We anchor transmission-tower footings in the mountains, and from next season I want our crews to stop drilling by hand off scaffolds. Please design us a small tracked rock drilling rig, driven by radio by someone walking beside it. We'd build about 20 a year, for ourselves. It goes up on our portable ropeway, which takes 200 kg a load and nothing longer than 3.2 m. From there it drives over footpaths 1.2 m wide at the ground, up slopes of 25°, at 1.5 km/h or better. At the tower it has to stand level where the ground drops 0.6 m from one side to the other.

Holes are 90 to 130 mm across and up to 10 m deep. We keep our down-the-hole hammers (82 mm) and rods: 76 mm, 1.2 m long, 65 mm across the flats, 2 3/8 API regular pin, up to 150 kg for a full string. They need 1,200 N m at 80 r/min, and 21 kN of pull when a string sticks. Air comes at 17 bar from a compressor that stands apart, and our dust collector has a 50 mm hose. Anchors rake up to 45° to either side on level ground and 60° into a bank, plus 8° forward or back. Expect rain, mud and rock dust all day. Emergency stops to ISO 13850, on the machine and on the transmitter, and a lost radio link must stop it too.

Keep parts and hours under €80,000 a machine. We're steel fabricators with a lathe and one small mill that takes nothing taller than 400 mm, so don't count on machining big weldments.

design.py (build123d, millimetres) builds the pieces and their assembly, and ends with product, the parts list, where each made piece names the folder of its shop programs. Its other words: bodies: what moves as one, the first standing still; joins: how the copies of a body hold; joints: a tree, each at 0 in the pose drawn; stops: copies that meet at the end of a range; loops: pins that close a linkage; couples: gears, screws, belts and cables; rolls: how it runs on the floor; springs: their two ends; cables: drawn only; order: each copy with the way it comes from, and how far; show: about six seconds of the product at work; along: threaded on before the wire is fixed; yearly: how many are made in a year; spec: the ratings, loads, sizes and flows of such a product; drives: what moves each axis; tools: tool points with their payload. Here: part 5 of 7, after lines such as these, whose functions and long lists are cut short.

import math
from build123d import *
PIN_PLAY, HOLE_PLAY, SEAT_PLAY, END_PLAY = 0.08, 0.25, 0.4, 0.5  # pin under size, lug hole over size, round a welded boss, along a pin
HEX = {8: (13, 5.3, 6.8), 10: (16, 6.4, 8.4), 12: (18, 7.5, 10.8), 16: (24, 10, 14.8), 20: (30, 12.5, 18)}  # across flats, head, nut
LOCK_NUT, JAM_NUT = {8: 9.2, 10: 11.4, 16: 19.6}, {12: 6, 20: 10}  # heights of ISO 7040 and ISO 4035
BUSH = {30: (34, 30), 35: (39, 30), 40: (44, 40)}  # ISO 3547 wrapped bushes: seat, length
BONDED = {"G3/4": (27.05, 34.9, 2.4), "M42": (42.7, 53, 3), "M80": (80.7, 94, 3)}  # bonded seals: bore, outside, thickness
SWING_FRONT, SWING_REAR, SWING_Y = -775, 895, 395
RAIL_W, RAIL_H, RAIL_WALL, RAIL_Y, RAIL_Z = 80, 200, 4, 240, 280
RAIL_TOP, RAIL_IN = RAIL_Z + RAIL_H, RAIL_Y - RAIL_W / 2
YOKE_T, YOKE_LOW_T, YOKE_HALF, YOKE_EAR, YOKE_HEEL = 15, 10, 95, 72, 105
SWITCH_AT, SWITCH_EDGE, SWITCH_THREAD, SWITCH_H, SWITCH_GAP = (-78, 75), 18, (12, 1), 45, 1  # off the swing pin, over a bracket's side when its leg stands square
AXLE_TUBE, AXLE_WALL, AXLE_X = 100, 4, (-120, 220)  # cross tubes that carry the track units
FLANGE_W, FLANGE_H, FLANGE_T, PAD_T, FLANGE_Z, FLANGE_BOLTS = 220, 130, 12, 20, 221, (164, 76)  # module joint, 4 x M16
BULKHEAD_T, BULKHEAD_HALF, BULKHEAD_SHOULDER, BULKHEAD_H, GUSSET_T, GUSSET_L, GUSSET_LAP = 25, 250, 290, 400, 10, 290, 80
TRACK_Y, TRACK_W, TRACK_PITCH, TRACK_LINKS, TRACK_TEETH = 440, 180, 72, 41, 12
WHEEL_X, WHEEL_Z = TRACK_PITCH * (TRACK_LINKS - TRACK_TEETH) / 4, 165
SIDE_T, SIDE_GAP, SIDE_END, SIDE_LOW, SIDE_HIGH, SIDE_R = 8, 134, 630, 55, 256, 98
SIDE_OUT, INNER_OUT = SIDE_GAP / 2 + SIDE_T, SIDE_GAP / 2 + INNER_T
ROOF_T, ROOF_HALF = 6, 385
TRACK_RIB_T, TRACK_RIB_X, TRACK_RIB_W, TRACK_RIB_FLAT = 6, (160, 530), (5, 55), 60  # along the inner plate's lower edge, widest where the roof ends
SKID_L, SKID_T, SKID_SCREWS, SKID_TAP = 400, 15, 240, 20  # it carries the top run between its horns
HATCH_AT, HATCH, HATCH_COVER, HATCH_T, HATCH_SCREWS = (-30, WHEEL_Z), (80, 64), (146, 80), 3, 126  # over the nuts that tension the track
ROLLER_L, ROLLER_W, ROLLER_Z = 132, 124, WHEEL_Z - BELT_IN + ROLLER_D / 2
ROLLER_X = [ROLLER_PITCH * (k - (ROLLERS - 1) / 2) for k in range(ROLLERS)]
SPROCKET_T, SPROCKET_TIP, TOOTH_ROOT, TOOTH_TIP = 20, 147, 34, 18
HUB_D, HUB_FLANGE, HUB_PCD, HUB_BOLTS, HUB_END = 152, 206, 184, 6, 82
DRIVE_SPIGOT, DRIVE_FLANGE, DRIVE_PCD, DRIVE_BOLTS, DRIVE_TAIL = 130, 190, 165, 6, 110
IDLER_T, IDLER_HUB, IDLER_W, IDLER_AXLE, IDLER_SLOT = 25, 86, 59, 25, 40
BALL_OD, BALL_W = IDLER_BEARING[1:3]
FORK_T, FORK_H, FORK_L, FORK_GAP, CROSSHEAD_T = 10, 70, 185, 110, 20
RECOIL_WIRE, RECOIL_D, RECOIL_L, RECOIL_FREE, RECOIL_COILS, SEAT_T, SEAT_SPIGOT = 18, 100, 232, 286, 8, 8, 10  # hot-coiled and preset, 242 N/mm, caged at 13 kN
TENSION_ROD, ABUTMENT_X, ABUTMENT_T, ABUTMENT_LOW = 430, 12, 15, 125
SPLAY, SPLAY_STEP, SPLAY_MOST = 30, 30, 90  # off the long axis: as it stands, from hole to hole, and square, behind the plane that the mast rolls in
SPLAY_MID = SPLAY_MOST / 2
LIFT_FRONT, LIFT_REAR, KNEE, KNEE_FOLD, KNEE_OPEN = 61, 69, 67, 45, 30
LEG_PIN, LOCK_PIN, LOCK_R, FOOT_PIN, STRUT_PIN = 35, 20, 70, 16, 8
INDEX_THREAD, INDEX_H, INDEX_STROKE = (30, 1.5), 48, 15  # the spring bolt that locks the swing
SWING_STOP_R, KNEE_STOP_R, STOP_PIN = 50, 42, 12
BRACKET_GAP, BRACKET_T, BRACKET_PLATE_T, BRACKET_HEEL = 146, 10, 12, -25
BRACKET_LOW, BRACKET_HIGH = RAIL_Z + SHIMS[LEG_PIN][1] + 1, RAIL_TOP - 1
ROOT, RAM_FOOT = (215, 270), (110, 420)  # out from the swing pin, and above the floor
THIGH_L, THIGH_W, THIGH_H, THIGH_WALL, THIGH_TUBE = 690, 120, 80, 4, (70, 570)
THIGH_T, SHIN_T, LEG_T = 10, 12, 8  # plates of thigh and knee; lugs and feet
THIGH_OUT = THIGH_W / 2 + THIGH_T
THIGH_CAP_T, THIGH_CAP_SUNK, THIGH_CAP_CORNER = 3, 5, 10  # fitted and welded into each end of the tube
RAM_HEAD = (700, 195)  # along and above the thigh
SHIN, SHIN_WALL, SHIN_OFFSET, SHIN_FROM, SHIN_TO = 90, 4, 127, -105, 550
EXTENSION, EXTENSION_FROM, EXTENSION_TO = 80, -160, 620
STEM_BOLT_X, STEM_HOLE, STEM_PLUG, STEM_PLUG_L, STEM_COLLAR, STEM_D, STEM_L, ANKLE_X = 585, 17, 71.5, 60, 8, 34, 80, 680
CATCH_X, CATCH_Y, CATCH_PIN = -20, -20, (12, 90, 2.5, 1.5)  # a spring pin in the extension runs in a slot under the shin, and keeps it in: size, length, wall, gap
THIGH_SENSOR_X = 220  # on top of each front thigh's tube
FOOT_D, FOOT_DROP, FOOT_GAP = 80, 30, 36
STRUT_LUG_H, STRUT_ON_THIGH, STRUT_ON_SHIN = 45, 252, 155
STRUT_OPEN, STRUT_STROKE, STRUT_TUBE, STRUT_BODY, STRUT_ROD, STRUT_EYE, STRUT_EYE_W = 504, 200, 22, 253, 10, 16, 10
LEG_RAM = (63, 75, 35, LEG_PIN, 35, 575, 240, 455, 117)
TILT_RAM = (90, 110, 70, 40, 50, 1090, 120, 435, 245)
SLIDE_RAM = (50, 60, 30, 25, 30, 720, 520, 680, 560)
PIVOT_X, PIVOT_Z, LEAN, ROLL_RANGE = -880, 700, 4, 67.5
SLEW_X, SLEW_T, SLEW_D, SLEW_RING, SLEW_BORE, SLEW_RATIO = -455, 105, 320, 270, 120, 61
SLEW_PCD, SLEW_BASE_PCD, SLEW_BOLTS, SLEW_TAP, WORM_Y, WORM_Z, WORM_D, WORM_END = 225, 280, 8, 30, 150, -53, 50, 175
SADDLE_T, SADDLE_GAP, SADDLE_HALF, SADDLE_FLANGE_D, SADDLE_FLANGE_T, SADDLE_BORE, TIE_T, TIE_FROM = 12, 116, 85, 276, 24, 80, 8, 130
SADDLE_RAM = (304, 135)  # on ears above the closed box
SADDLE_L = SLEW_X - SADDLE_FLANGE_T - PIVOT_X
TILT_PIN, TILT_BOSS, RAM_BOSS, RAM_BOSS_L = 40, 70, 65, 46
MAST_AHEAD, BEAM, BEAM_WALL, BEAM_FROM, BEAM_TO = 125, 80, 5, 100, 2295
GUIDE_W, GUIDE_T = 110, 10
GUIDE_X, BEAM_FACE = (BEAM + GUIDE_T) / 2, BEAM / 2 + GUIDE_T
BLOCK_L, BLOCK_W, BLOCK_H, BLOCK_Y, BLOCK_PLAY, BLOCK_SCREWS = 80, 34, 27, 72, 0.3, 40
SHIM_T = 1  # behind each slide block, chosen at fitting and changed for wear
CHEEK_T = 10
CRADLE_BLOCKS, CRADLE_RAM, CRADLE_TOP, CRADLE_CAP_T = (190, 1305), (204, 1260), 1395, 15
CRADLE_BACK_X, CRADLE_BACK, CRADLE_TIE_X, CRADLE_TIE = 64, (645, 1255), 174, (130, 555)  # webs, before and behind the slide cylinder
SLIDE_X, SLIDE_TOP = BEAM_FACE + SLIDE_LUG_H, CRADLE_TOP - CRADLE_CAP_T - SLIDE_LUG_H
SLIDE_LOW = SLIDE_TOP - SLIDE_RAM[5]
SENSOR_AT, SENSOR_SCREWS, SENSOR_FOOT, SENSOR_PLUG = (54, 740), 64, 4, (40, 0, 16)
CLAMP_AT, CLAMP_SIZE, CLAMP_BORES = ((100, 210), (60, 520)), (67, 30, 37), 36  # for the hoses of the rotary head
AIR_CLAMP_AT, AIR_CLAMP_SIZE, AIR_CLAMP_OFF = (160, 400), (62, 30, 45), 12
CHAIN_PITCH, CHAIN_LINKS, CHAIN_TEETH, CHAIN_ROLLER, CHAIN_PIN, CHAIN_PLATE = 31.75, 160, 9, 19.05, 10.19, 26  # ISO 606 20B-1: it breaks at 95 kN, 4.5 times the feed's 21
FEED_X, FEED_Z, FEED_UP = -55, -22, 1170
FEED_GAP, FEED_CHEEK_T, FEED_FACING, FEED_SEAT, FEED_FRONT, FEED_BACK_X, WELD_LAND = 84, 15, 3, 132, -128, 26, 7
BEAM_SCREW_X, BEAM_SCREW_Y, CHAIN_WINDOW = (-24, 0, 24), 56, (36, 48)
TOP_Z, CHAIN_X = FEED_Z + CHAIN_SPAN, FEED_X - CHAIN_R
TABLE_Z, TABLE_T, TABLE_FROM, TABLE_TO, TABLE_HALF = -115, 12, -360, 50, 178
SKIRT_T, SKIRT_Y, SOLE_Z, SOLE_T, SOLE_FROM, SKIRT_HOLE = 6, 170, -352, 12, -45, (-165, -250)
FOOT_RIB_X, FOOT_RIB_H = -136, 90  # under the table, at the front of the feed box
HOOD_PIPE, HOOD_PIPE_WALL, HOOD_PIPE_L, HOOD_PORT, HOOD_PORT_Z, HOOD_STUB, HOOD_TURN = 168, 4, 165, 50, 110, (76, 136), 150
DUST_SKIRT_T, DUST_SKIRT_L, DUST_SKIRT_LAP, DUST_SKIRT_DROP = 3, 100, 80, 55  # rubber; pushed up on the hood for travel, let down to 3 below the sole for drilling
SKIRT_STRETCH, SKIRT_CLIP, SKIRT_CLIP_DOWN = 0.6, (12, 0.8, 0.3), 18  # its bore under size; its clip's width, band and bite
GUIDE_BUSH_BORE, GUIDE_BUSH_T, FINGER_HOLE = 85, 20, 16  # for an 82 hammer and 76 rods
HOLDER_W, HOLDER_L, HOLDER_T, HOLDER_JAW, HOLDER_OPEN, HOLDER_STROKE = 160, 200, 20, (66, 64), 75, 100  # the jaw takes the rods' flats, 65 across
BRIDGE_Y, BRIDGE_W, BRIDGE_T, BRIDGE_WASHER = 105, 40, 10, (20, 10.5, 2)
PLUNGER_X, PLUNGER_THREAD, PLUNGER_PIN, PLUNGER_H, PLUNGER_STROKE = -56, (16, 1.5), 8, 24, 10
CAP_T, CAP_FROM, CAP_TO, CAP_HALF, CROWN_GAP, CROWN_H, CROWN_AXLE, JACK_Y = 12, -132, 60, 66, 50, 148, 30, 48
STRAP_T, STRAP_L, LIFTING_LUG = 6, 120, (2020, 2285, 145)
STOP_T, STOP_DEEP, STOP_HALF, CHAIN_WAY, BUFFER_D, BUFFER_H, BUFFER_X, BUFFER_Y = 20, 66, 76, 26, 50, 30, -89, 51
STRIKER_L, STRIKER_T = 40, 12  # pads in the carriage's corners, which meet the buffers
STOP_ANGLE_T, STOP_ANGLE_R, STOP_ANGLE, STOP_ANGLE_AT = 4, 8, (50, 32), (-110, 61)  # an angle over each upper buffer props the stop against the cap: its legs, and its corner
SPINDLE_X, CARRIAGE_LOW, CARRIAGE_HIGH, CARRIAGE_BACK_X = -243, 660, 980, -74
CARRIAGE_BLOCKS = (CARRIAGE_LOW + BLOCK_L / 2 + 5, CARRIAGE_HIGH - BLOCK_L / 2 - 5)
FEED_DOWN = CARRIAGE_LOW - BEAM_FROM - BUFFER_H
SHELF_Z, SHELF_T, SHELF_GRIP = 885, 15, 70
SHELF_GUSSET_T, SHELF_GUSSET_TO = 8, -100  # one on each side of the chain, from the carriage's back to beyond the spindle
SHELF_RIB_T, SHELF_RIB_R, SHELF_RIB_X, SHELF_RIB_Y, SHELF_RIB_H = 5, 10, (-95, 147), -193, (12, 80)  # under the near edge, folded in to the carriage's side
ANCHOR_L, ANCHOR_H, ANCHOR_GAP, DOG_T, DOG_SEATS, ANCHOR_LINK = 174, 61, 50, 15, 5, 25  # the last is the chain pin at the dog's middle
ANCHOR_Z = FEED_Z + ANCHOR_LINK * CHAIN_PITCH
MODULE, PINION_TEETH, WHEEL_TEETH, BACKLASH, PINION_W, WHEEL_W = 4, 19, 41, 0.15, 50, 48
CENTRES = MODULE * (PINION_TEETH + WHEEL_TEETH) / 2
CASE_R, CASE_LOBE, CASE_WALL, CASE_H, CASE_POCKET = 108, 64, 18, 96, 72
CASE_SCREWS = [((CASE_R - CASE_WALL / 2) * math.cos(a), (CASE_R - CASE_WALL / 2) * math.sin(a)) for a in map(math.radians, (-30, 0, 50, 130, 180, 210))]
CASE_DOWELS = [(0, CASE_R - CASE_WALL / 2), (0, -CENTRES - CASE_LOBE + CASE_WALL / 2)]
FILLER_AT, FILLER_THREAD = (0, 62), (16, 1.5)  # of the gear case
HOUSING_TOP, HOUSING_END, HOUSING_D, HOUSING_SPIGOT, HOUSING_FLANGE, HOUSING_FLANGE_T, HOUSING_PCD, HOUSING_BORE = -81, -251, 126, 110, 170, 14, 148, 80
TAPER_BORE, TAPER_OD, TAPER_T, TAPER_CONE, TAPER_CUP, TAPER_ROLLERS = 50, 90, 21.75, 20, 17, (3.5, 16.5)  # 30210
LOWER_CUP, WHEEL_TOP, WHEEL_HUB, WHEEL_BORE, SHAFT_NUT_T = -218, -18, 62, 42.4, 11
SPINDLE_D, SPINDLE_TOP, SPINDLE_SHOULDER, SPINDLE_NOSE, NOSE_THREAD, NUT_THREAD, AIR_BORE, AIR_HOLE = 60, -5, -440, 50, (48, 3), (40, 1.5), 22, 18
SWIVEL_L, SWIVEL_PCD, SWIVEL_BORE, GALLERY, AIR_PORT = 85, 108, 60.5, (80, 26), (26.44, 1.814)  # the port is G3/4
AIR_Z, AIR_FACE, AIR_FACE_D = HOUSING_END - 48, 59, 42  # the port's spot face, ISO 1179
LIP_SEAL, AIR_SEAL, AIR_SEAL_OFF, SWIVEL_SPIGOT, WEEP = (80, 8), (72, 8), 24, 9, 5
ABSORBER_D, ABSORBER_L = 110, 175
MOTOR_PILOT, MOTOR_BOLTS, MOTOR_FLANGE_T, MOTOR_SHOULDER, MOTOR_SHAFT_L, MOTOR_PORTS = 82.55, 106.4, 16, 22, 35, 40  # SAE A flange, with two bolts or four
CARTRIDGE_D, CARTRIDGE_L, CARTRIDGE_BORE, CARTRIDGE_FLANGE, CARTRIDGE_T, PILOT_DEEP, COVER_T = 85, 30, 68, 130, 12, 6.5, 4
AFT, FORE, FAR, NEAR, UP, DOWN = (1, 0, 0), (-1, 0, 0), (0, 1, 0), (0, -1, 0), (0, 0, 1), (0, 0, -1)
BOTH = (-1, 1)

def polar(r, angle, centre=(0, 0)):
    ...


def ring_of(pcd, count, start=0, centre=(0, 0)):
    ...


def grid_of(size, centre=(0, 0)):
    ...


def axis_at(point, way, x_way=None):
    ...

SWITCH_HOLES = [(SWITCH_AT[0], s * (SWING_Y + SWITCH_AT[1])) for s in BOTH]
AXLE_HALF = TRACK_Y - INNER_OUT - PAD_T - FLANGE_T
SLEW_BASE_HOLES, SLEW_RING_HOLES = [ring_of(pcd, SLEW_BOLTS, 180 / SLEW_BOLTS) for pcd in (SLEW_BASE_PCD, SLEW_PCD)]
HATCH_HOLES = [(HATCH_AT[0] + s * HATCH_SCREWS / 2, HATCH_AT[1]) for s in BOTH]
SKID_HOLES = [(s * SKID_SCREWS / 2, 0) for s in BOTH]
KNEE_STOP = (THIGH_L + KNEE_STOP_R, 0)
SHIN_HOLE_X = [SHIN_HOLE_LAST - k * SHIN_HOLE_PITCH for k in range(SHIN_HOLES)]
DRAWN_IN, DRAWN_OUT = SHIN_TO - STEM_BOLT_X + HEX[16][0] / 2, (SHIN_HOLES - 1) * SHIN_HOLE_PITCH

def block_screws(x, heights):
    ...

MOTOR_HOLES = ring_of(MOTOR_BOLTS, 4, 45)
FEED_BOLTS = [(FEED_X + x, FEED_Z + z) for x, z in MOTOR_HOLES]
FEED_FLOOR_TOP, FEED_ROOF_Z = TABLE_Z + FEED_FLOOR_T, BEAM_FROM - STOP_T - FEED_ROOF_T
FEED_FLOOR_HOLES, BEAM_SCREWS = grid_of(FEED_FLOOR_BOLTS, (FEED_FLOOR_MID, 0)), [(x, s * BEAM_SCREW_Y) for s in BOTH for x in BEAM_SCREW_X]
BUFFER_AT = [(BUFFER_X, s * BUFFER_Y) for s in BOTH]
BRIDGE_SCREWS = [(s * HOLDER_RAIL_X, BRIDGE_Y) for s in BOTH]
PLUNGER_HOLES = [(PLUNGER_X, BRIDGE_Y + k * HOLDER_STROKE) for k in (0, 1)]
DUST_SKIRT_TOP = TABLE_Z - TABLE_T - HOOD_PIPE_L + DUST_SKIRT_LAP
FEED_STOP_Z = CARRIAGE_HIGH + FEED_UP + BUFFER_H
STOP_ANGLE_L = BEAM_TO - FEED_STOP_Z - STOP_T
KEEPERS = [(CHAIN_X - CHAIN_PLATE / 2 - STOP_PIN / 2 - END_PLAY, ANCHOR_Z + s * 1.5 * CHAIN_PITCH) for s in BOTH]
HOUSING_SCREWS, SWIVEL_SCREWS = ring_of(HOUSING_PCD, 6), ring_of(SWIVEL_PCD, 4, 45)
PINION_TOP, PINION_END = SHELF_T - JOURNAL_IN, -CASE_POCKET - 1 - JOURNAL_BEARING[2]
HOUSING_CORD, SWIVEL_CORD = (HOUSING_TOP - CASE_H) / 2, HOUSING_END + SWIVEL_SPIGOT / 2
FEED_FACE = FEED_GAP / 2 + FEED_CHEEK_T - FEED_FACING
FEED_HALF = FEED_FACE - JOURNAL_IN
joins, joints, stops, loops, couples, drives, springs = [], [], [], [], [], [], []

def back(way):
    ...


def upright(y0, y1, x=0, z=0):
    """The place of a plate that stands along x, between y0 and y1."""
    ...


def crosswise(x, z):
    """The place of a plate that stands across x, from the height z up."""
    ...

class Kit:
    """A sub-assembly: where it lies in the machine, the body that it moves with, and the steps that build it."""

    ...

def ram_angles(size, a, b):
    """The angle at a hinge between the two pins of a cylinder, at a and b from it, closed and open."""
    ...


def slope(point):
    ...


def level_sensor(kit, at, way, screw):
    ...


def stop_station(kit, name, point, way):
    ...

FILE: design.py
def track_unit(rig, name, s):
    """s is the side: -1 near, 1 far."""
    kit, out = Kit(name + " unit", Pos(0, s * TRACK_Y, 0)), (0, s, 0)
    gap, inward = SIDE_GAP / 2, back(out)
    inner = kit.put("Track inner plate", upright(-s * gap, -s * INNER_OUT))
    for x in AXLE_X:
        kit.put("Track pad", upright(-s * INNER_OUT, -s * (INNER_OUT + PAD_T), x, FLANGE_Z), inward, weld=inner)
    kit.put("Track rib", axis_at((0, -s * INNER_OUT, SIDE_LOW + TRACK_RIB_T / 2), (0, 0, -s), AFT) * Pos(0, 0, -TRACK_RIB_T / 2), inward, weld=inner)
    abutment = kit.put("Spring abutment", axis_at((ABUTMENT_X, 0, 0), AFT, FAR), out, weld=inner)
    outer = kit.put("Track outer plate", upright(s * gap, s * SIDE_OUT), out, weld=abutment)
    kit.put("Track roof", Pos(0, 0, SIDE_HIGH), UP, weld=[inner, outer])
    kit.put("Track skid", upright(-SKID_T / 2, SKID_T / 2, 0, SIDE_HIGH + ROOF_T), UP, 40)
    kit.screws("Bolt M8x20", [(x, y, SIDE_HIGH) for x, y in SKID_HOLES], DOWN, 30)

    # Nuts on the rod cage the spring between crosshead and rear seat, so it gives only above 13 kN, more than twice the pull that the ground bears.
    # The nut on the abutment moves the whole cage and tensions the track; a stone drives the fork back along the rod
    fork, cage = [Kit(f"{name} {part}", kit.at * Pos(-WHEEL_X, 0, WHEEL_Z), body) for part, body in (("fork set", name + " fork"), ("cage", "frame"))]
    crosshead = fork.put("Fork crosshead", axis_at((FORK_L, 0, 0), AFT, FAR))
    for k in BOTH:
        fork.put("Fork arm", upright(k * FORK_GAP / 2, k * (FORK_GAP / 2 + FORK_T)), (0, k, 0), weld=crosshead)
    high, spring = HEX[20][2], FORK_L + CROSSHEAD_T + SEAT_T
    seat, adjuster = spring + RECOIL_L + SEAT_T, ABUTMENT_X + WHEEL_X - high
    cage.put("Tension rod", axis_at((FORK_L - high - JAM_NUT[20] - 3 + TENSION_ROD, 0, 0), AFT))
    keeper = cage.put("Nut M20", axis_at((FORK_L, 0, 0), FORE), FORE, 40)
    cage.put("Jam nut M20", axis_at((FORK_L - high, 0, 0), FORE), FORE, 20)
    cage.take(fork, AFT, TENSION_ROD)
    cage.put("Spring seat", axis_at((spring - SEAT_T, 0, 0), AFT), AFT, TENSION_ROD, fork.body)
    coil = cage.put("Recoil spring", axis_at((spring, 0, 0), AFT), AFT, TENSION_ROD)
    cage.put("Spring seat", axis_at((seat, 0, 0), FORE), AFT, TENSION_ROD)
    for piece, x in (("Nut M20", seat), ("Jam nut M20", seat + high), ("Jam nut M20", adjuster - JAM_NUT[20]), ("Nut M20", adjuster)):
        cage.put(piece, axis_at((x, 0, 0), AFT), AFT, 150)
    kit.take(cage, FORE, 720)
    springs.append({"copy": coil, "from": [fork.body, cage.point((spring, 0, 0))], "to": ["frame", cage.point((spring + RECOIL_L, 0, 0))]})

    idler = Kit(name + " idler wheel", fork.at, name + " idler")
    hub = idler.put("Idler hub", axis_at((0, 0, 0), FAR))
    wheel = idler.put("Idler wheel", upright(-IDLER_T / 2, IDLER_T / 2), FAR, weld=hub)
    for k in BOTH:
        at = axis_at((0, k * (IDLER_W / 2 - BALL_W), 0), (0, k, 0))
        if k > 0:
            idler.put("Idler spacer", axis_at(at.position, NEAR), FAR, 60, fork.body)
        rings = idler.unit([("Idler bearing outer ring", at, None), ("Idler bearing inner ring", at, fork.body)], (0, k, 0), 40)
        joins.append([rings[0], hub, "press"])
    kit.take(idler, FORE, 300)
    for k in BOTH:
        kit.put("Idler spacer", axis_at((-WHEEL_X, k * IDLER_W / 2, WHEEL_Z), (0, k, 0)), DOWN, 150, fork.body)
    spindle = kit.pin("Idler axle", (-WHEEL_X, -s * INNER_OUT, WHEEL_Z), inward, fork.body)
    kit.joint(name + " recoil", "slide", "frame", fork.body, (-WHEEL_X, 0, WHEEL_Z), AFT, range=[0, IDLER_SLOT / 2])
    stops.extend({"joint": name + " recoil", "at": a, "between": pair} for a, pair in ((0, [crosshead, keeper]), (IDLER_SLOT / 2, [spindle, inner])))
    kit.joint(name + " idler", "hinge", fork.body, name + " idler", (-WHEEL_X, 0, WHEEL_Z), NEAR)
    kit.put("Hatch cover", upright(s * SIDE_OUT, s * (SIDE_OUT + HATCH_T)), out, 20)
    kit.screws("Bolt M8x10", [(x, s * (SIDE_OUT + HATCH_T), z) for x, z in HATCH_HOLES], out, 20)

    followers = {name + " idler": wheel}
    for n, x in enumerate(ROLLER_X, 1):
        roller, at = f"{name} roller {n}", axis_at((x, 0, ROLLER_Z), FAR)
        followers[roller], _ = kit.unit([("Roller", at, roller), ("Roller axle", at, None)], DOWN, 100)
        kit.joint(roller, "hinge", "frame", roller, (x, 0, ROLLER_Z), NEAR)
    for y, way in ((s * SIDE_OUT, out), (-s * INNER_OUT, inward)):
        kit.step([kit.copy("Roller shim", axis_at((x, way[1] * ROLLER_L / 2, ROLLER_Z), way)) for x in ROLLER_X], DOWN, 60)
        kit.screws("Bolt M12x30", [(x, y, ROLLER_Z) for x in ROLLER_X], way)

    axle, turning = axis_at((WHEEL_X, 0, WHEEL_Z), out, AFT), name + " sprocket"
    drive = kit.unit([("Travel drive case", axle, None), ("Travel drive hub", axle, turning)], out, 320)
    kit.screws("Bolt M12x30", [(x, -s * INNER_OUT, z) for x, z in ring_of(DRIVE_PCD, DRIVE_BOLTS, 0, (WHEEL_X, WHEEL_Z))], inward)
    sprocket = kit.put("Track sprocket", axle * Pos(0, 0, -SPROCKET_T / 2), out, 110, turning)
    kit.screws("Screw M10x35", [(x, s * SPROCKET_T / 2, z) for x, z in ring_of(HUB_PCD, HUB_BOLTS, 0, (WHEEL_X, WHEEL_Z))], out, 120, turning)
    track = kit.copy("Rubber track", axis_at((0, 0, WHEEL_Z), NEAR, AFT))
    kit.steps.append({"put": [track], "in_place": "wound"})
    kit.joint(name, "hinge", "frame", turning, (WHEEL_X, 0, WHEEL_Z), NEAR)
    couples.extend({"follows": joint, "drive": name, "between": [copy, sprocket], "belt": track} for joint, copy in followers.items())
    drives.append({"joint": name, "by": drive, "rated": 1300, "peak": 1500, "speed": 230, "brake": True})  # 16 cm3 through 36:1 at 85%: 170 and 200 bar, 23 l/min

    rig.take(kit, out, 300)
    rig.screws("Bolt M16x30", [(x, s * AXLE_HALF, z) for at in AXLE_X for x, z in grid_of(FLANGE_BOLTS, (at, FLANGE_Z))], inward)
    return [name, sprocket]


def leg(rig, name, x, y, heading, lift):
    """Bracket, thigh, shin, extension and foot; in each kit x points outward and y lies across the leg."""
    bracket = Kit(name + " bracket set", Pos(x, y, 0) * Rot(0, 0, heading), name + " bracket")
    hinge = Pos(ROOT[0], 0, ROOT[1]) * Rot(0, -lift, 0)
    thigh = Kit(name + " thigh set", bracket.at * hinge, name + " thigh")
    knee = Pos(THIGH_L, 0, 0) * Rot(0, 180 - KNEE, 0)
    shin = Kit(name + " shin set", thigh.at * knee, name + " shin")
    extension = Kit(name + " extension set", shin.at * Pos(0, 0, SHIN_OFFSET), name + " extension")
    foot = Kit(name + " foot set", extension.at * Pos(ANKLE_X, 0, 0) * Rot(0, lift + KNEE - 180, 0), name + " foot")
    gap = BRACKET_GAP / 2

    plates = [bracket.copy("Bracket plate", Pos(0, 0, z)) for z in (BRACKET_LOW, BRACKET_HIGH - BRACKET_PLATE_T)]
    bracket.step(plates, UP, 0)
    presses = [bracket.bushed("Pivot boss", LEG_PIN, (0, 0, z), way, plate) for z, way, plate in ((BRACKET_LOW - END_PLAY, DOWN, plates[0]), (BRACKET_HIGH + END_PLAY, UP, plates[1]))]
    for s in BOTH:
        side = bracket.put("Bracket side", upright(s * gap, s * (gap + BRACKET_T)), (0, s, 0), weld=plates)
        bracket.put("Eye boss", axis_at((RAM_FOOT[0], s * gap, RAM_FOOT[1]), (0, -s, 0)), AFT, 200, weld=side)

    tube = thigh.put("Thigh tube", axis_at((THIGH_TUBE[0], 0, 0), AFT, FAR))
    for end, inward in zip(THIGH_TUBE, (AFT, FORE)):
        thigh.put("Thigh cap", axis_at((end, 0, 0), inward, FAR) * Pos(0, 0, THIGH_CAP_SUNK), back(inward), 40, weld=tube)
    lug_y, low_eye = (STRUT_EYE_W / 2 + END_PLAY, STRUT_EYE_W / 2 + END_PLAY + LEG_T), (STRUT_ON_THIGH, 0, -THIGH_H / 2 - STRUT_LUG_H)
    thigh.put("Strut lug", upright(*lug_y, *low_eye[::2]) * Rot(0, 0, 180), DOWN, weld=tube)
    for s in BOTH:
        cheek = thigh.put("Thigh plate", upright(s * THIGH_W / 2, s * THIGH_OUT), (0, s, 0), weld=tube)
        presses.append(thigh.bushed("Pivot boss", LEG_PIN, (0, s * (gap - END_PLAY), 0), (0, s, 0), cheek))
        thigh.put("Eye boss", axis_at((RAM_HEAD[0], s * THIGH_OUT, RAM_HEAD[1]), (0, -s, 0)), (0, s, 0), 60, weld=cheek)
    for press in presses:
        press()
    if x == SWING_FRONT:
        level_sensor(thigh, axis_at((THIGH_SENSOR_X, 0, THIGH_H / 2), UP, FORE), UP, "Screw M6x12")

    outer, high_eye = shin.put("Shin tube", axis_at((SHIN_FROM, 0, SHIN_OFFSET), AFT, FAR)), (STRUT_ON_SHIN, 0, SHIN_OFFSET - SHIN / 2 - STRUT_LUG_H)
    shin.put("Strut lug", upright(*lug_y, *high_eye[::2]) * Rot(0, 0, 180), DOWN, weld=outer)
    knee_plates = [shin.put("Shin plate", upright(s * SHIN / 2, s * (SHIN / 2 + SHIN_T)), (0, s, 0), weld=outer) for s in BOTH]

    pad = foot.put("Foot pad", Pos(0, 0, -FOOT_DROP - LEG_T))
    for s in BOTH:
        foot.put("Foot lug", upright(s * FOOT_GAP / 2, s * (FOOT_GAP / 2 + LEG_T)), UP, weld=pad)
    inner = extension.put("Extension tube", axis_at((EXTENSION_FROM, 0, 0), AFT, FAR))
    stem = extension.put("Foot stem", axis_at((EXTENSION_TO, 0, 0), AFT, FAR), AFT)
    extension.screws("Bolt M16x110", [(STEM_BOLT_X, EXTENSION / 2, 0)], FAR, 120)
    stop_nut = extension.put("Lock nut M16", axis_at((STEM_BOLT_X, -EXTENSION / 2, 0), NEAR, UP), NEAR, 40)
    extension.take(foot, AFT, 120)
    extension.pin("Foot pin", (ANKLE_X, FOOT_GAP / 2 + LEG_T, 0), FAR, foot.body)
    shin.take(extension, AFT, EXTENSION_TO - EXTENSION_FROM)
    catch = shin.put("Catch pin", axis_at((CATCH_X, CATCH_Y, SHIN_OFFSET + EXTENSION / 2), DOWN, FAR), DOWN, CATCH_PIN[1] + 10, extension.body, press=inner)
    shin_pin, shin_free = shin.lock_pin(name + " shin pin", "Shin lock pin", (SHIN_HOLE_X[-1], SHIN / 2, SHIN_OFFSET), FAR, shin.body)

    thigh.take(shin, AFT, 300)
    thigh.pin("Knee pin", (THIGH_L, THIGH_OUT, 0), FAR)
    knee_stop = thigh.pin("Knee stop pin", (KNEE_STOP[0], -THIGH_OUT, 0), NEAR)
    knee_pin, knee_free = thigh.lock_pin(name + " knee pin", "Knee lock pin", (THIGH_L + LOCK_R, THIGH_OUT, 0), FAR, thigh.body)
    top_eye = tuple((knee * Pos(*high_eye)).position)
    thigh.strut(name + " gas spring", ("Gas spring tube", "Gas spring rod"), low_eye, top_eye, STRUT_OPEN, (thigh.body, shin.body), NEAR, 120, (STRUT_OPEN - STRUT_STROKE, STRUT_OPEN))
    for eye, body in ((low_eye, thigh.body), (top_eye, shin.body)):
        thigh.pin("Strut pin", (eye[0], -STRUT_EYE_W / 2, eye[2]), NEAR, body)

    bracket.take(thigh, AFT, 300)
    outward = math.copysign(1, x * y)
    bracket.pin("Root pin", (ROOT[0], -outward * (gap + BRACKET_T), ROOT[1]), (0, -outward, 0))  # head inboard, where the feed motor passes a stowed leg
    head, heel = tuple((hinge * Pos(RAM_HEAD[0], 0, RAM_HEAD[1])).position), (RAM_FOOT[0], 0, RAM_FOOT[1])
    ram = bracket.strut(name + " cylinder", ("Leg cylinder barrel", "Leg cylinder rod"), head, heel, LEG_RAM[5], (thigh.body, bracket.body), UP, 700, (LEG_RAM[5], LEG_RAM[5] + LEG_RAM[6]))
    bracket.steps[-1]["turn"] = {"at": bracket.point(heel), "axis": bracket.way(NEAR), "angle": 15}
    bracket.pin("Root pin", (heel[0], gap + BRACKET_T, heel[2]), FAR)
    bracket.pin("Knee pin", (head[0], THIGH_OUT, head[2]), FAR, thigh.body)

    rig.take(bracket, bracket.way(AFT), 300)
    rig.put(f"Shim pack {LEG_PIN}", Pos(x, y, RAIL_Z), (0, math.copysign(1, y), 0), 150)
    top = RAIL_TOP + YOKE_T
    middle, swing_range = outward * (SPLAY_MID - SPLAY), sorted(outward * (a - SPLAY) for a in (0, SPLAY_MOST))
    rig.pin("Swing pin", (x, y, top), UP)
    swing_stop, = rig.screws("Screw M12x25", [bracket.point((*polar(SWING_STOP_R, middle), top))], UP, 30)
    index, bolt = bracket.point((*polar(-LOCK_R, middle), top)), name + " swing bolt"
    _, swing_pin = rig.unit([("Index bolt body", Pos(*index), None), ("Index bolt pin", Pos(*index), bolt)], UP, 40)
    rig.joint(bolt, "slide", "frame", bolt, index, UP, range=[0, INDEX_STROKE])
    if x == SWING_FRONT:
        rig.put("Swing switch", Pos(x - SWITCH_AT[0], SWITCH_HOLES[y > 0][1], top), UP, 30)

    base = (RAM_FOOT[0] - ROOT[0], RAM_FOOT[1] - ROOT[1])
    highest, lowest = [slope(base) - slope(RAM_HEAD) - a - lift for a in ram_angles(LEG_RAM, base, RAM_HEAD)]
    bracket.joint(name + " swing", "hinge", "frame", bracket.body, (0, 0, RAIL_TOP), UP, range=swing_range, after={bolt: INDEX_STROKE}, holds_by=[swing_pin, plates[1]])
    thigh.joint(name + " lift", "hinge", bracket.body, thigh.body, (0, 0, 0), NEAR, range=[math.ceil(lowest), math.floor(highest)])
    shin.joint(name + " knee", "hinge", thigh.body, shin.body, (0, 0, 0), NEAR, range=[-KNEE_FOLD, KNEE_OPEN], after=knee_free, holds_by=[knee_pin, knee_plates[0]])
    extension.joint(name + " extension", "slide", shin.body, extension.body, (SHIN_TO, 0, 0), AFT, range=[DRAWN_IN, DRAWN_OUT], after=shin_free, holds_by=[shin_pin, inner])
    rim = (FOOT_DROP, FOOT_D / 2)
    swing = 180 - slope(rim) - math.degrees(math.asin(STEM_D / 2 / math.hypot(*rim)))
    tipped = [lift + KNEE - 90 + s * swing for s in BOTH]
    foot.joint(name + " ankle", "hinge", extension.body, foot.body, (0, 0, 0), NEAR, range=tipped, holds_by="load")
    stops.extend({"joint": name + " ankle", "at": a, "between": [pad, stem]} for a in tipped)
    stops.extend({"joint": name + " swing", "at": a, "between": [plates[1], swing_stop]} for a in swing_range)
    stops.extend({"joint": name + " knee", "at": a, "between": [knee_plates[0], knee_stop]} for a in (-KNEE_FOLD, KNEE_OPEN))
    stops.extend({"joint": name + " extension", "at": a, "between": pair} for a, pair in ((DRAWN_IN, [stop_nut, outer]), (DRAWN_OUT, [catch, outer])))
    drives.append({"joint": name + " lift", "by": ram, "rated": 5500, "peak": 10000, "speed": 8, "brake": True})  # 56 kN at 180 bar, on a lever of 115 and 150 at the ends and 183 with the foot down
    return bracket


def orbital_motor(kit, name, at, turning, way, travel, screw, points):
    """Returns the motor's case and shaft."""
    parts = kit.unit([(name + " case", at, None), (name + " shaft", at, turning)], way, travel)
    kit.screws(screw, [tuple((at * Pos(x, y, MOTOR_FLANGE_T)).position) for x, y in points], way, 50)
    return parts


def journal_bearings(kit, shaft, ends, standing):
    """Presses a bearing onto each end of the shaft, by its inner ring; the ends are heights, the upper one first."""
    for z, way in zip(ends, (UP, DOWN)):
        at = axis_at((0, 0, z), back(way))
        ring, _ = kit.unit([("Journal bearing inner ring", at, None), ("Journal bearing outer ring", at, standing)], way, 30)
        joins.append([ring, shaft, "press"])


def slewing_drive(rig, gussets):
    at = axis_at((SLEW_X, 0, PIVOT_Z), FORE, NEAR)
    motor = axis_at((SLEW_X - WORM_Z, -WORM_END, PIVOT_Z + WORM_Y), NEAR, UP)
    kit = Kit("slewing drive")
    _, ring, worm = kit.unit([("Slewing housing", at, None), ("Slewing ring", at, "saddle"), ("Slewing worm", motor, "roll worm")])
    parts = orbital_motor(kit, "Roll motor", motor, "roll worm", NEAR, 100, "Screw M12x30", [(s * MOTOR_BOLTS / 2, 0) for s in BOTH])
    rig.take(kit, UP, 450)
    rig.by_way_of((-10, 0, 0), (0, 0, 450))
    rig.screws("Bolt M16x50", [(SLEW_X + SLEW_T + BULKHEAD_T, y, PIVOT_Z + z) for y, z in SLEW_BASE_HOLES], AFT)  # at 280 N m they hold 15 kN m by friction
    # The front legs clear the plane of the roll when they stand square. The controller frees the roll only while both swing switches are made and the level sensors
    # show both front thighs under 45 degrees, and keeps them so until the cradle's shows no roll. So foot, head and rod pass the legs over the whole roll, slide and feed.
    # Tilted more than 5 degrees forward, the foot would meet the yoke: there the mast slides down only with the legs square and under 10 degrees of roll
    rig.joint("arm roll", "hinge", "frame", "saddle", (SLEW_X, 0, PIVOT_Z), AFT, range=[-ROLL_RANGE, ROLL_RANGE])
    rig.joint("roll worm", "hinge", "frame", "roll worm", motor.position, NEAR)
    couples.append({"follows": "roll worm", "drive": "arm roll", "ratio": SLEW_RATIO, "between": [worm, ring], "unit": True})
    drives.append({"joint": "arm roll", "by": parts, "rated": 5700, "peak": 6500, "speed": 5, "brake": True})  # 235 N m at 175 bar, through 61:1 at 40%; the worm locks itself

    saddle = Kit("saddle set", Pos(PIVOT_X, 0, PIVOT_Z), "saddle")
    flange = saddle.put("Saddle flange", axis_at((SADDLE_L, 0, 0), AFT, FAR))
    plates, presses = [], []
    for s in BOTH:
        plates.append(saddle.put("Saddle plate", upright(s * SADDLE_GAP / 2, s * (SADDLE_GAP / 2 + SADDLE_T)), FORE, weld=flange))
        presses.append(saddle.bushed("Tilt boss", TILT_PIN, (0, s * (BLOCK_Y - END_PLAY), 0), (0, s, 0), plates[-1]))
        saddle.put("Ram boss", axis_at((SADDLE_RAM[0], s * BLOCK_Y, SADDLE_RAM[1]), (0, -s, 0)), (0, s, 0), 60, weld=plates[-1])
    for z in (TIE_T - SADDLE_HALF, SADDLE_HALF - 2 * TIE_T):
        saddle.put("Saddle tie", Pos(TIE_FROM, 0, z), FORE, SADDLE_L, weld=plates + [flange])
    for press in presses:
        press()
    rig.take(saddle, FORE, 100)
    for out in (FAR, UP, NEAR, DOWN):
        rig.screws("Bolt M16x50", [(SLEW_X - SADDLE_FLANGE_T, y, PIVOT_Z + z) for y, z in SLEW_RING_HOLES if Vector(0, y, z).dot(Vector(out)) > SADDLE_HALF], FORE, 0, "saddle")
        rig.by_way_of((-52, 0, 0), tuple(Vector(out) * 30), (0, 0, -100 if out == DOWN else 220))
    stops.extend({"joint": "arm roll", "at": -s * ROLL_RANGE, "between": [flange, gusset]} for s, gusset in zip(BOTH, gussets))
    return saddle


def slide_blocks(kit, x, heights, s, body, plate):
    """The blocks of one side are slid in from the top, each with its shim, dowelled to the plate, bolted, and given their grease nipples."""
    for z in heights:
        kit.put("Slide block", axis_at((x, s * (BLOCK_Y - SHIM_T), z), (0, -s, 0), UP), UP, 0, body)
        kit.by_way_of((0, 0, heights[1] - z + 2 * BLOCK_L), (0, s * BLOCK_L, 0))
        kit.put("Block shim", axis_at((x, s * BLOCK_Y, z), (0, -s, 0), UP), (-math.copysign(1, x), 0, 0), BLOCK_W + 10, body)
    y = s * (BLOCK_Y + CHEEK_T)
    kit.step([kit.copy("Block dowel", axis_at((x, y, z), (0, -s, 0)), body, press=plate) for z in heights], (0, s, 0), 30)
    kit.screws("Bolt M10x25", [(x, y, z) for x, z in block_screws(x, heights)], (0, s, 0), 40, body)
    kit.screws("Grease nipple", [(x, y, z) for z in heights], (0, s, 0), 30, body)


def hook_on(mast, kit, x, heights, plates):
    """Carriage or cradle is hooked on a guide flange by its near blocks, and closed with the far ones."""
    slide_blocks(kit, x, heights, -1, kit.body, plates[0])
    mast.take(kit, UP, 0)
    mast.by_way_of((0, 0, BLOCK_L), (0, -13, 0), (math.copysign(350, x), 0, 0))
    slide_blocks(mast, x, heights, 1, kit.body, plates[1])


def rotary_head(carriage):
    """In these kits the origin lies on the spindle's axis, under the shelf."""
    at = carriage.at * Pos(SPINDLE_X, 0, SHELF_Z)
    head, top = Kit("rotary head", at, "carriage"), Kit("shelf", at, "carriage")
    housing = head.put("Bearing housing", Location())
    head.eased("Housing O-ring", Pos(0, 0, HOUSING_CORD))
    turned = Rot(0, 0, 90)
    upper, lower = axis_at((0, 0, HOUSING_TOP - TAPER_T), UP), axis_at((0, 0, LOWER_CUP), DOWN)
    head.put("Taper bearing cup", upper, UP, 50, press=housing)
    head.put("Taper bearing cup", lower, DOWN, 50, press=housing)
    shaft = Kit("spindle set", at, "spindle")
    shaft.put("Taper bearing cone", lower, UP, 260, press=shaft.put("Spindle", turned))
    head.take(shaft, DOWN, 260)
    head.put("Taper bearing cone", upper, UP, 110, "spindle")
    case = head.put("Gear case", Location(), UP)
    head.screws("Screw M10x30", [(x, y, -CASE_H - HOUSING_FLANGE_T) for x, y in HOUSING_SCREWS], DOWN, 40)
    gears = Kit("gear set", at * Pos(0, -CENTRES, 0), "pinion")  # the wheel lies between the pinion's bearings, so both go in together
    pinion = gears.put("Pinion", turned)
    journal_bearings(gears, pinion, (PINION_TOP, PINION_END), "carriage")
    wheel = gears.put("Spindle wheel", Pos(0, CENTRES, WHEEL_TOP) * turned, FAR, 30, "spindle")
    head.take(gears, UP, 100)
    head.put("Shaft nut", Pos(0, 0, WHEEL_TOP), UP, 30, "spindle")
    head.screws("Dowel", [(x, y, -15) for x, y in CASE_DOWELS], UP, 30, press=case)
    swivel = Kit("swivel set", at, "carriage")
    body = swivel.put("Air swivel", Location())
    swivel.put("Lip seal", Pos(0, 0, HOUSING_END - LIP_SEAL[1]), UP, 30, press=body)
    for s in BOTH:
        swivel.eased("Air seal", axis_at((0, 0, AIR_Z + s * (AIR_SEAL_OFF + AIR_SEAL[1] / 2)), (0, 0, -s)), press=body)
    swivel.eased("Swivel O-ring", Pos(0, 0, SWIVEL_CORD))
    swivel.put("Air port seal", axis_at((-AIR_FACE, 0, AIR_Z), FORE), FORE, 20)
    swivel.put("Air coupling", axis_at((-AIR_FACE - BONDED["G3/4"][2], 0, AIR_Z), FORE, UP), FORE, 40)
    head.take(swivel, DOWN, 270)
    head.screws("Screw M8x100", [(x, y, HOUSING_END - SWIVEL_L) for x, y in SWIVEL_SCREWS], DOWN, 105)
    absorber = head.put("Shock absorber", Pos(0, 0, SPINDLE_SHOULDER), DOWN, 70, "spindle")

    top.steps = carriage.steps
    top.take(head, DOWN, 60)
    top.screws("Screw M8x35", [(x, y, SHELF_T) for x, y in CASE_SCREWS], UP)
    top.put("Filler plug", Pos(*FILLER_AT, SHELF_T), UP, 30)
    top.put("Bearing cartridge", Pos(0, -CENTRES, SHELF_T), UP, 40)
    parts = orbital_motor(top, "Head motor", Pos(0, -CENTRES, SHELF_T + CARTRIDGE_T) * turned, "pinion", UP, 100, "Screw M12x40", MOTOR_HOLES)
    top.joint("spindle", "hinge", "carriage", "spindle", (0, 0, 0), DOWN)
    top.joint("pinion", "hinge", "carriage", "pinion", (0, -CENTRES, 0), DOWN)
    couples.append({"follows": "pinion", "drive": "spindle", "ratio": -WHEEL_TEETH / PINION_TEETH, "between": [pinion, wheel]})
    drives.append({"joint": "spindle", "by": parts, "rated": 1200, "peak": 1500, "speed": 540})  # 570 N m at 135 bar through 41:19; 65 l/min
    return {"on": absorber, "at": top.point((0, 0, SPINDLE_SHOULDER - ABSORBER_L)), "payload_kg": 150}


def rod_holder(mast, rails):
    """The fork and the guide bushes on the foot table; in this kit the origin is on the spindle's axis, in the table's top."""
    kit = Kit("rod holder", mast.at * Pos(SPINDLE_X, 0, TABLE_Z), "mast")
    kit.steps = mast.steps
    for name, turn in (("front guide bush", 180), ("rear guide bush", 0)):
        kit.put("Guide bush", Rot(0, 0, turn) * Pos(0, 0, -GUIDE_BUSH_T - 1), UP, 40, name)
        kit.joint(name, "slide", "mast", name, (0, 0, 0), UP, range=[0, 2 * GUIDE_BUSH_T], comes_out=True)
    fork = kit.put("Holding fork", Location(), UP, 30, "holding fork")
    kit.screws("Washer M10", [(x, y, HOLDER_T) for x, y in BRIDGE_SCREWS], UP, 20)
    top = HOLDER_T + BRIDGE_WASHER[2] + BRIDGE_T
    kit.put("Holder bridge", Pos(0, 0, top - BRIDGE_T), UP, 40)
    kit.screws("Bolt M10x25", [(x, y, top) for x, y in BRIDGE_SCREWS], UP, 40)
    at = Pos(*PLUNGER_HOLES[0], top)
    _, plunger = kit.unit([("Plunger body", at, None), ("Plunger pin", at, "fork plunger")], UP, 40)
    kit.joint("fork plunger", "slide", "mast", "fork plunger", at.position, UP, range=[0, PLUNGER_STROKE])
    kit.joint("holding fork", "slide", "mast", "holding fork", (0, BRIDGE_Y, 0), NEAR, range=[0, HOLDER_STROKE], after={"fork plunger": PLUNGER_STROKE}, holds_by=[plunger, fork])
    stops.extend({"joint": "holding fork", "at": a, "between": [fork, rails[0]]} for a in (0, HOLDER_STROKE))


def feed_box(mast):
    kit = Kit("feed box", mast.at, "mast")
    floor = kit.put("Feed floor", Pos(0, 0, TABLE_Z))
    wall = kit.put("Feed back", crosswise(FEED_BACK_X, FEED_FLOOR_TOP), UP, weld=floor)
    cheeks = [kit.put("Feed cheek", axis_at((FEED_X, s * FEED_GAP / 2, FEED_Z), (0, s, 0), AFT), (0, s, 0), weld=[floor, wall]) for s in BOTH]
    kit.put("Feed roof", Pos(0, 0, FEED_ROOF_Z), UP, weld=cheeks + [wall])
    mast.take(kit, DOWN, 100)
    for s in BOTH:
        mast.screws("Screw M12x35", [(x, s * BEAM_SCREW_Y, BEAM_FROM) for x in BEAM_SCREW_X], UP)
        mast.by_way_of((0, 0, 50), (0, s * 60, 0))

def mast_foot(mast):
    """It is welded aside and bolted under the feed box; returns the rails of the holding fork."""
    kit, under = Kit("mast foot", mast.at, "mast"), TABLE_Z - TABLE_T
    table = kit.put("Foot table", Pos(SPINDLE_X, 0, under))
    kit.put("Guide collar", Pos(SPINDLE_X, 0, TABLE_Z), DOWN, weld=table)
    at = Pos(SPINDLE_X, 0, under - HOOD_PIPE_L) * Rot(0, 0, HOOD_TURN)
    hood = kit.put("Dust hood", at, DOWN, weld=table)
    kit.put("Dust stub", at * axis_at((HOOD_STUB[0], 0, HOOD_PORT_Z), AFT), (*polar(1, HOOD_TURN), 0), 30, weld=hood)
    rails = [kit.put("Holder rail", axis_at((SPINDLE_X + x, y, TABLE_Z + HOLDER_T * (s < 0)), (0, 0, s), (s, 0, 0)), UP, weld=table) for s, (x, y) in zip(BOTH, BRIDGE_SCREWS)]
    skirts = [kit.put("Foot skirt", upright(s * SKIRT_Y, s * (SKIRT_Y - SKIRT_T)), DOWN, weld=table) for s in BOTH]
    kit.put("Foot rib", crosswise(FOOT_RIB_X, under - FOOT_RIB_H), DOWN, 250, weld=skirts + [table])
    for s, skirt in zip(BOTH, skirts):
        kit.put("Tie lug", axis_at((FOOT_RIB_X + (SKIRT_T - CHEEK_T) / 2, s * SKIRT_Y, under - FOOT_RIB_H / 2), AFT, (0, s, 0)), (0, s, 0), weld=skirt)
    wall = kit.put("Foot back", crosswise(TABLE_TO - 3 * SKIRT_T, SOLE_Z), AFT, weld=skirts + [table])
    kit.put("Foot sole", Pos(SOLE_FROM, 0, SOLE_Z - SOLE_T), DOWN, weld=skirts + [wall])
    mast.take(kit, DOWN, 100)
    mast.screws("Bolt M16x30", [(x, y, under) for x, y in FEED_FLOOR_HOLES], DOWN)
    mast.by_way_of((0, 0, -200), (-80, 0, 0), (0, 0, -100))
    band = Pos(SPINDLE_X, 0, DUST_SKIRT_TOP - SKIRT_CLIP_DOWN) * Rot(0, 0, 120)
    skirt, clip = mast.unit([("Dust skirt", axis_at((SPINDLE_X, 0, DUST_SKIRT_TOP), DOWN), "dust skirt"), ("Skirt clip", band, "dust skirt")], DOWN, DUST_SKIRT_L)
    joins.append([clip, skirt, "clamp"])
    mast.joint("dust skirt", "slide", "mast", "dust skirt", (SPINDLE_X, 0, DUST_SKIRT_TOP), DOWN, range=[0, DUST_SKIRT_L], holds_by=[skirt, hood], comes_out=True)
    return rails


def drill_arm(rig, saddle):
    lean = Rot(0, LEAN, 0) * Pos(-MAST_AHEAD, 0, 0)
    mast, cradle, carriage = [Kit(name + " set", saddle.at * lean, name) for name in ("mast", "cradle", "carriage")]
    lugs = [(s * (SLIDE_RAM[4] + 1) / 2, s * ((SLIDE_RAM[4] + 1) / 2 + CHEEK_T)) for s in BOTH]

    beam = mast.put("Beam tube", Pos(0, 0, BEAM_FROM))
    front, rear = [mast.put("Guide flange", Pos(s * GUIDE_X, 0, BEAM_FROM), (s, 0, 0), weld=beam) for s in BOTH]
    mast.put("Beam flange", Pos(0, 0, BEAM_FROM - STOP_T), DOWN, weld=[beam, front, rear])
    cap = mast.put("Crown cap", Pos(0, 0, BEAM_TO), UP, weld=[front, rear, beam])
    for s in BOTH:
        mast.put("Crown cheek", upright(s * CROWN_GAP / 2, s * (CROWN_GAP / 2 + CHEEK_T)), UP, weld=cap)
        mast.put("Crown strap", axis_at((0, s * GUIDE_W / 2, BEAM_TO - STRAP_L), (0, s, 0), UP), (0, s, 0), weld=[front, rear, cap])
    mast.put("Lifting lug", upright(-CHEEK_T / 2, CHEEK_T / 2), AFT, weld=rear)
    for pair in lugs:
        mast.put("Slide lug", upright(*pair, SLIDE_X, SLIDE_LOW) * Rot(0, 0, -90), AFT, weld=rear)
    ends = ((BEAM_FROM, UP), (FEED_STOP_Z, DOWN))
    stop = mast.put("Feed stop", Pos(0, 0, FEED_STOP_Z), FORE, weld=front)
    for s in BOTH:
        mast.put("Stop angle", axis_at((STOP_ANGLE_AT[0], s * STOP_ANGLE_AT[1], BEAM_TO - STOP_ANGLE_L / 2), (0, -s, 0), (0, 0, -s)), FORE, weld=[stop, cap])
    buffers = [mast.screws("Buffer", [(x, y, z) for x, y in BUFFER_AT], way, 30)[0] for z, way in ends]
    feed_box(mast)
    rod_holder(mast, mast_foot(mast))

    feed = axis_at((FEED_X, 0, FEED_Z), NEAR, FORE)
    wheel = Kit("feed sprocket set", mast.at * feed, "feed sprocket")
    sprocket = wheel.put("Feed sprocket", Location())
    journal_bearings(wheel, sprocket, (FEED_HALF, -FEED_HALF), "mast")
    mast.take(wheel, FORE, 150)
    for s in BOTH:
        mast.put("Bearing cartridge", axis_at((FEED_X, s * FEED_FACE, FEED_Z), (0, s, 0), FORE), (0, s, 0), 40)
    face = FEED_FACE + CARTRIDGE_T
    mast.put("Bearing cover", axis_at((FEED_X, face, FEED_Z), FAR, FORE), FAR, 20)
    mast.screws("Screw M12x30", [(x, face + COVER_T, z) for x, z in FEED_BOLTS], FAR, 40)
    feed_motor = orbital_motor(mast, "Feed motor", feed * Pos(0, 0, face), "feed sprocket", NEAR, 100, "Screw M12x40", MOTOR_HOLES)
    crown = Kit("crown sprocket set", mast.at * axis_at((FEED_X, 0, TOP_Z), NEAR, FORE) * Rot(0, 0, -180 / CHAIN_TEETH), "crown sprocket")
    idler = crown.put("Crown sprocket", Location())
    crown.put(f"Bush {CROWN_AXLE}", Pos(0, 0, -BUSH[CROWN_AXLE][1] / 2), UP, 60, press=idler)
    mast.take(crown, UP, 160)
    mast.put("Crown axle", axis_at((FEED_X, 0, TOP_Z), FAR, UP), FAR, 150)
    for n, s in enumerate(BOTH, 1):
        jack = Kit(f"jack screw {n}", mast.at * Pos(FEED_X, s * JACK_Y, 0), "mast")
        jack.put("Bolt M12x110", Pos(0, 0, BEAM_TO + CAP_T + 110))
        jack.put("Jam nut M12", Pos(0, 0, TOP_Z + (CROWN_AXLE - PIN_PLAY) / 2), DOWN, 110)
        mast.take(jack, UP, 130)

    plate = carriage.put("Carriage back", crosswise(CARRIAGE_BACK_X, CARRIAGE_LOW))
    dog = carriage.put("Chain dog", upright(-DOG_T / 2, DOG_T / 2), FORE, weld=plate)
    for s in BOTH:
        carriage.put("Chain anchor", upright(s * ANCHOR_GAP / 2, s * (ANCHOR_GAP / 2 + CHEEK_T)), FORE, weld=plate)
    sides = [carriage.put("Carriage side", upright(s * BLOCK_Y, s * (BLOCK_Y + CHEEK_T)), (0, s, 0), weld=plate) for s in BOTH]
    shelf = carriage.put("Shelf", Pos(SPINDLE_X, 0, SHELF_Z), FORE, weld=sides + [plate])
    carriage.put("Shelf rib", axis_at((SPINDLE_X, SHELF_RIB_Y, SHELF_Z), FAR, UP), NEAR, weld=[shelf, sides[0]])
    strikers = [carriage.put("Striker", Pos(CARRIAGE_BACK_X - STRIKER_L, s * (BLOCK_Y + CHAIN_WAY) / 2, z), FORE, weld=[plate, side]) for s, side in zip(BOTH, sides) for z in (CARRIAGE_LOW, CARRIAGE_HIGH - STRIKER_T)]
    for s, striker in zip(BOTH, strikers[1::2]):
        carriage.put("Shelf gusset", upright(s * CHAIN_WAY, s * (CHAIN_WAY + SHELF_GUSSET_T)), FORE, weld=[shelf, plate, striker])
    tool = rotary_head(carriage)
    hook_on(mast, carriage, -GUIDE_X, CARRIAGE_BLOCKS, sides)
    chain = mast.copy("Feed chain", axis_at((FEED_X, 0, FEED_Z), NEAR, UP))
    mast.steps.append({"put": [chain], "in_place": "threaded"})
    for x, z in KEEPERS:
        mast.pin("Keeper pin", (x, -ANCHOR_GAP / 2 - CHEEK_T, z), NEAR, "carriage", path=((0, -130, 0), (0, 0, -200)))

    web = cradle.put("Cradle back", crosswise(CRADLE_BACK_X, CRADLE_BACK[0]))
    plates = [cradle.put("Cradle plate", upright(s * BLOCK_Y, s * (BLOCK_Y + CHEEK_T)), (0, s, 0), weld=web) for s in BOTH]
    cradle.put("Cradle tie", crosswise(CRADLE_TIE_X, CRADLE_TIE[0]), AFT, weld=plates)
    roof = cradle.put("Cradle cap", Pos(CRADLE_BACK_X, 0, CRADLE_TOP - CRADLE_CAP_T), UP, weld=plates)
    for s, pair, side in zip(BOTH, lugs, plates):
        cradle.put("Slide lug", upright(*pair, SLIDE_X, SLIDE_TOP) * Rot(0, 0, 180), AFT, 220, weld=roof)
    for s, side in zip(BOTH, plates):
        cradle.put("Ram boss", axis_at((CRADLE_RAM[0], s * BLOCK_Y, CRADLE_RAM[1]), (0, -s, 0)), AFT, weld=side)
    side = -BLOCK_Y - CHEEK_T
    level_sensor(cradle, axis_at((SENSOR_AT[0], side, SENSOR_AT[1]), NEAR, AFT), NEAR, "Screw M6x12")
    cradle.step([cradle.copy("Hose clamp", axis_at((x, side, z), NEAR, AFT)) for x, z in CLAMP_AT], NEAR, 40)
    cradle.screws("Bolt M8x45", [(x, side - CLAMP_SIZE[2], z) for x, z in CLAMP_AT], NEAR)
    cradle.put("Air hose clamp", axis_at((AIR_CLAMP_AT[0], side, AIR_CLAMP_AT[1]), NEAR, AFT), NEAR, 40)
    cradle.screws("Bolt M8x55", [(AIR_CLAMP_AT[0], side - AIR_CLAMP_SIZE[2], AIR_CLAMP_AT[1])], NEAR)
    stop_station(cradle, "mast stop button", (SENSOR_AT[0], -side, SENSOR_AT[1]), FAR)
    hook_on(mast, cradle, GUIDE_X, CRADLE_BLOCKS, plates)
    ram = axis_at((SLIDE_X, 0, SLIDE_TOP), AFT, DOWN)
    slide_ram = mast.unit([("Slide cylinder barrel", ram, "cradle"), ("Slide cylinder rod", ram, "mast")], UP, 0)
    run = polar(140, 20 - 90)
    mast.by_way_of((run[0], 0, run[1]), (300, 0, 0))
    mast.steps[-1]["turn"] = {"at": mast.point((SLIDE_X, 0, SLIDE_TOP)), "axis": mast.way(NEAR), "angle": 20}
    for z, body in ((SLIDE_TOP, "cradle"), (SLIDE_LOW, "mast")):
        mast.pin("Slide pin", (SLIDE_X, lugs[0][1], z), NEAR, body)

    rig.take(mast, FORE, 400)
    saddle.steps = rig.steps
    saddle.pin("Tilt pin", (0, side, 0), NEAR, "cradle")
    top = tuple((lean * Pos(CRADLE_RAM[0], 0, CRADLE_RAM[1])).position)
    tilt_ram = saddle.strut("tilt cylinder", ("Tilt cylinder barrel", "Tilt cylinder rod"), (SADDLE_RAM[0], 0, SADDLE_RAM[1]), top, TILT_RAM[5], ("saddle", "cradle"), (0.2, 0, 1), 1400, (TILT_RAM[5], TILT_RAM[5] + TILT_RAM[6]))
    saddle.pin("Ram pin", (SADDLE_RAM[0], -BLOCK_Y, SADDLE_RAM[1]), NEAR)
    saddle.pin("Tilt pin", (top[0], side, top[2]), NEAR, "cradle")

    back_most, fore_most = [slope(top[::2]) - slope(SADDLE_RAM) - a for a in ram_angles(TILT_RAM, SADDLE_RAM, top[::2])]
    saddle.joint("tilt", "hinge", "saddle", "cradle", (0, 0, 0), FAR, range=[math.ceil(2 * fore_most) / 2, math.floor(2 * back_most) / 2])
    mast.joint("mast slide", "slide", "cradle", "mast", (GUIDE_X, 0, SLIDE_LOW), UP, range=[-SLIDE_RAM[6], 0])
    mast.joint("feed", "slide", "mast", "carriage", (-GUIDE_X, 0, ANCHOR_Z), UP, range=[-FEED_DOWN, FEED_UP])
    mast.joint("feed sprocket", "hinge", "mast", "feed sprocket", (FEED_X, 0, FEED_Z), FAR)
    mast.joint("crown sprocket", "hinge", "mast", "crown sprocket", (FEED_X, 0, TOP_Z), FAR)
    stops.extend({"joint": "mast slide", "at": a, "between": slide_ram} for a in (-SLIDE_RAM[6], 0))
    stops.extend({"joint": "feed", "at": a, "between": [striker, buffer]} for a, striker, buffer in zip((-FEED_DOWN, FEED_UP), strikers, buffers))
    couples.append({"follows": "feed sprocket", "drive": "feed", "ratio": 360 / CHAIN_TEETH / CHAIN_PITCH, "between": [sprocket, dog], "belt": chain})
    couples.append({"follows": "crown sprocket", "drive": "feed sprocket", "between": [idler, sprocket], "belt": chain})
    drives.append({"joint": "tilt", "by": tilt_ram, "rated": 6500, "peak": 7500, "speed": 3, "brake": True})  # its section is limited to 24 kN, on a lever of 318
    drives.append({"joint": "mast slide", "by": slide_ram, "rated": 22000, "peak": 25000, "speed": 50, "brake": True})  # it pulls with 1,257 mm2 at 175 and 200 bar
    drives.append({"joint": "feed", "by": feed_motor, "rated": 19000, "peak": 21000, "speed": 92, "brake": True})  # it pulls with 870 N m at 160 bar, on a mean radius of 45.5
    return mast, tool
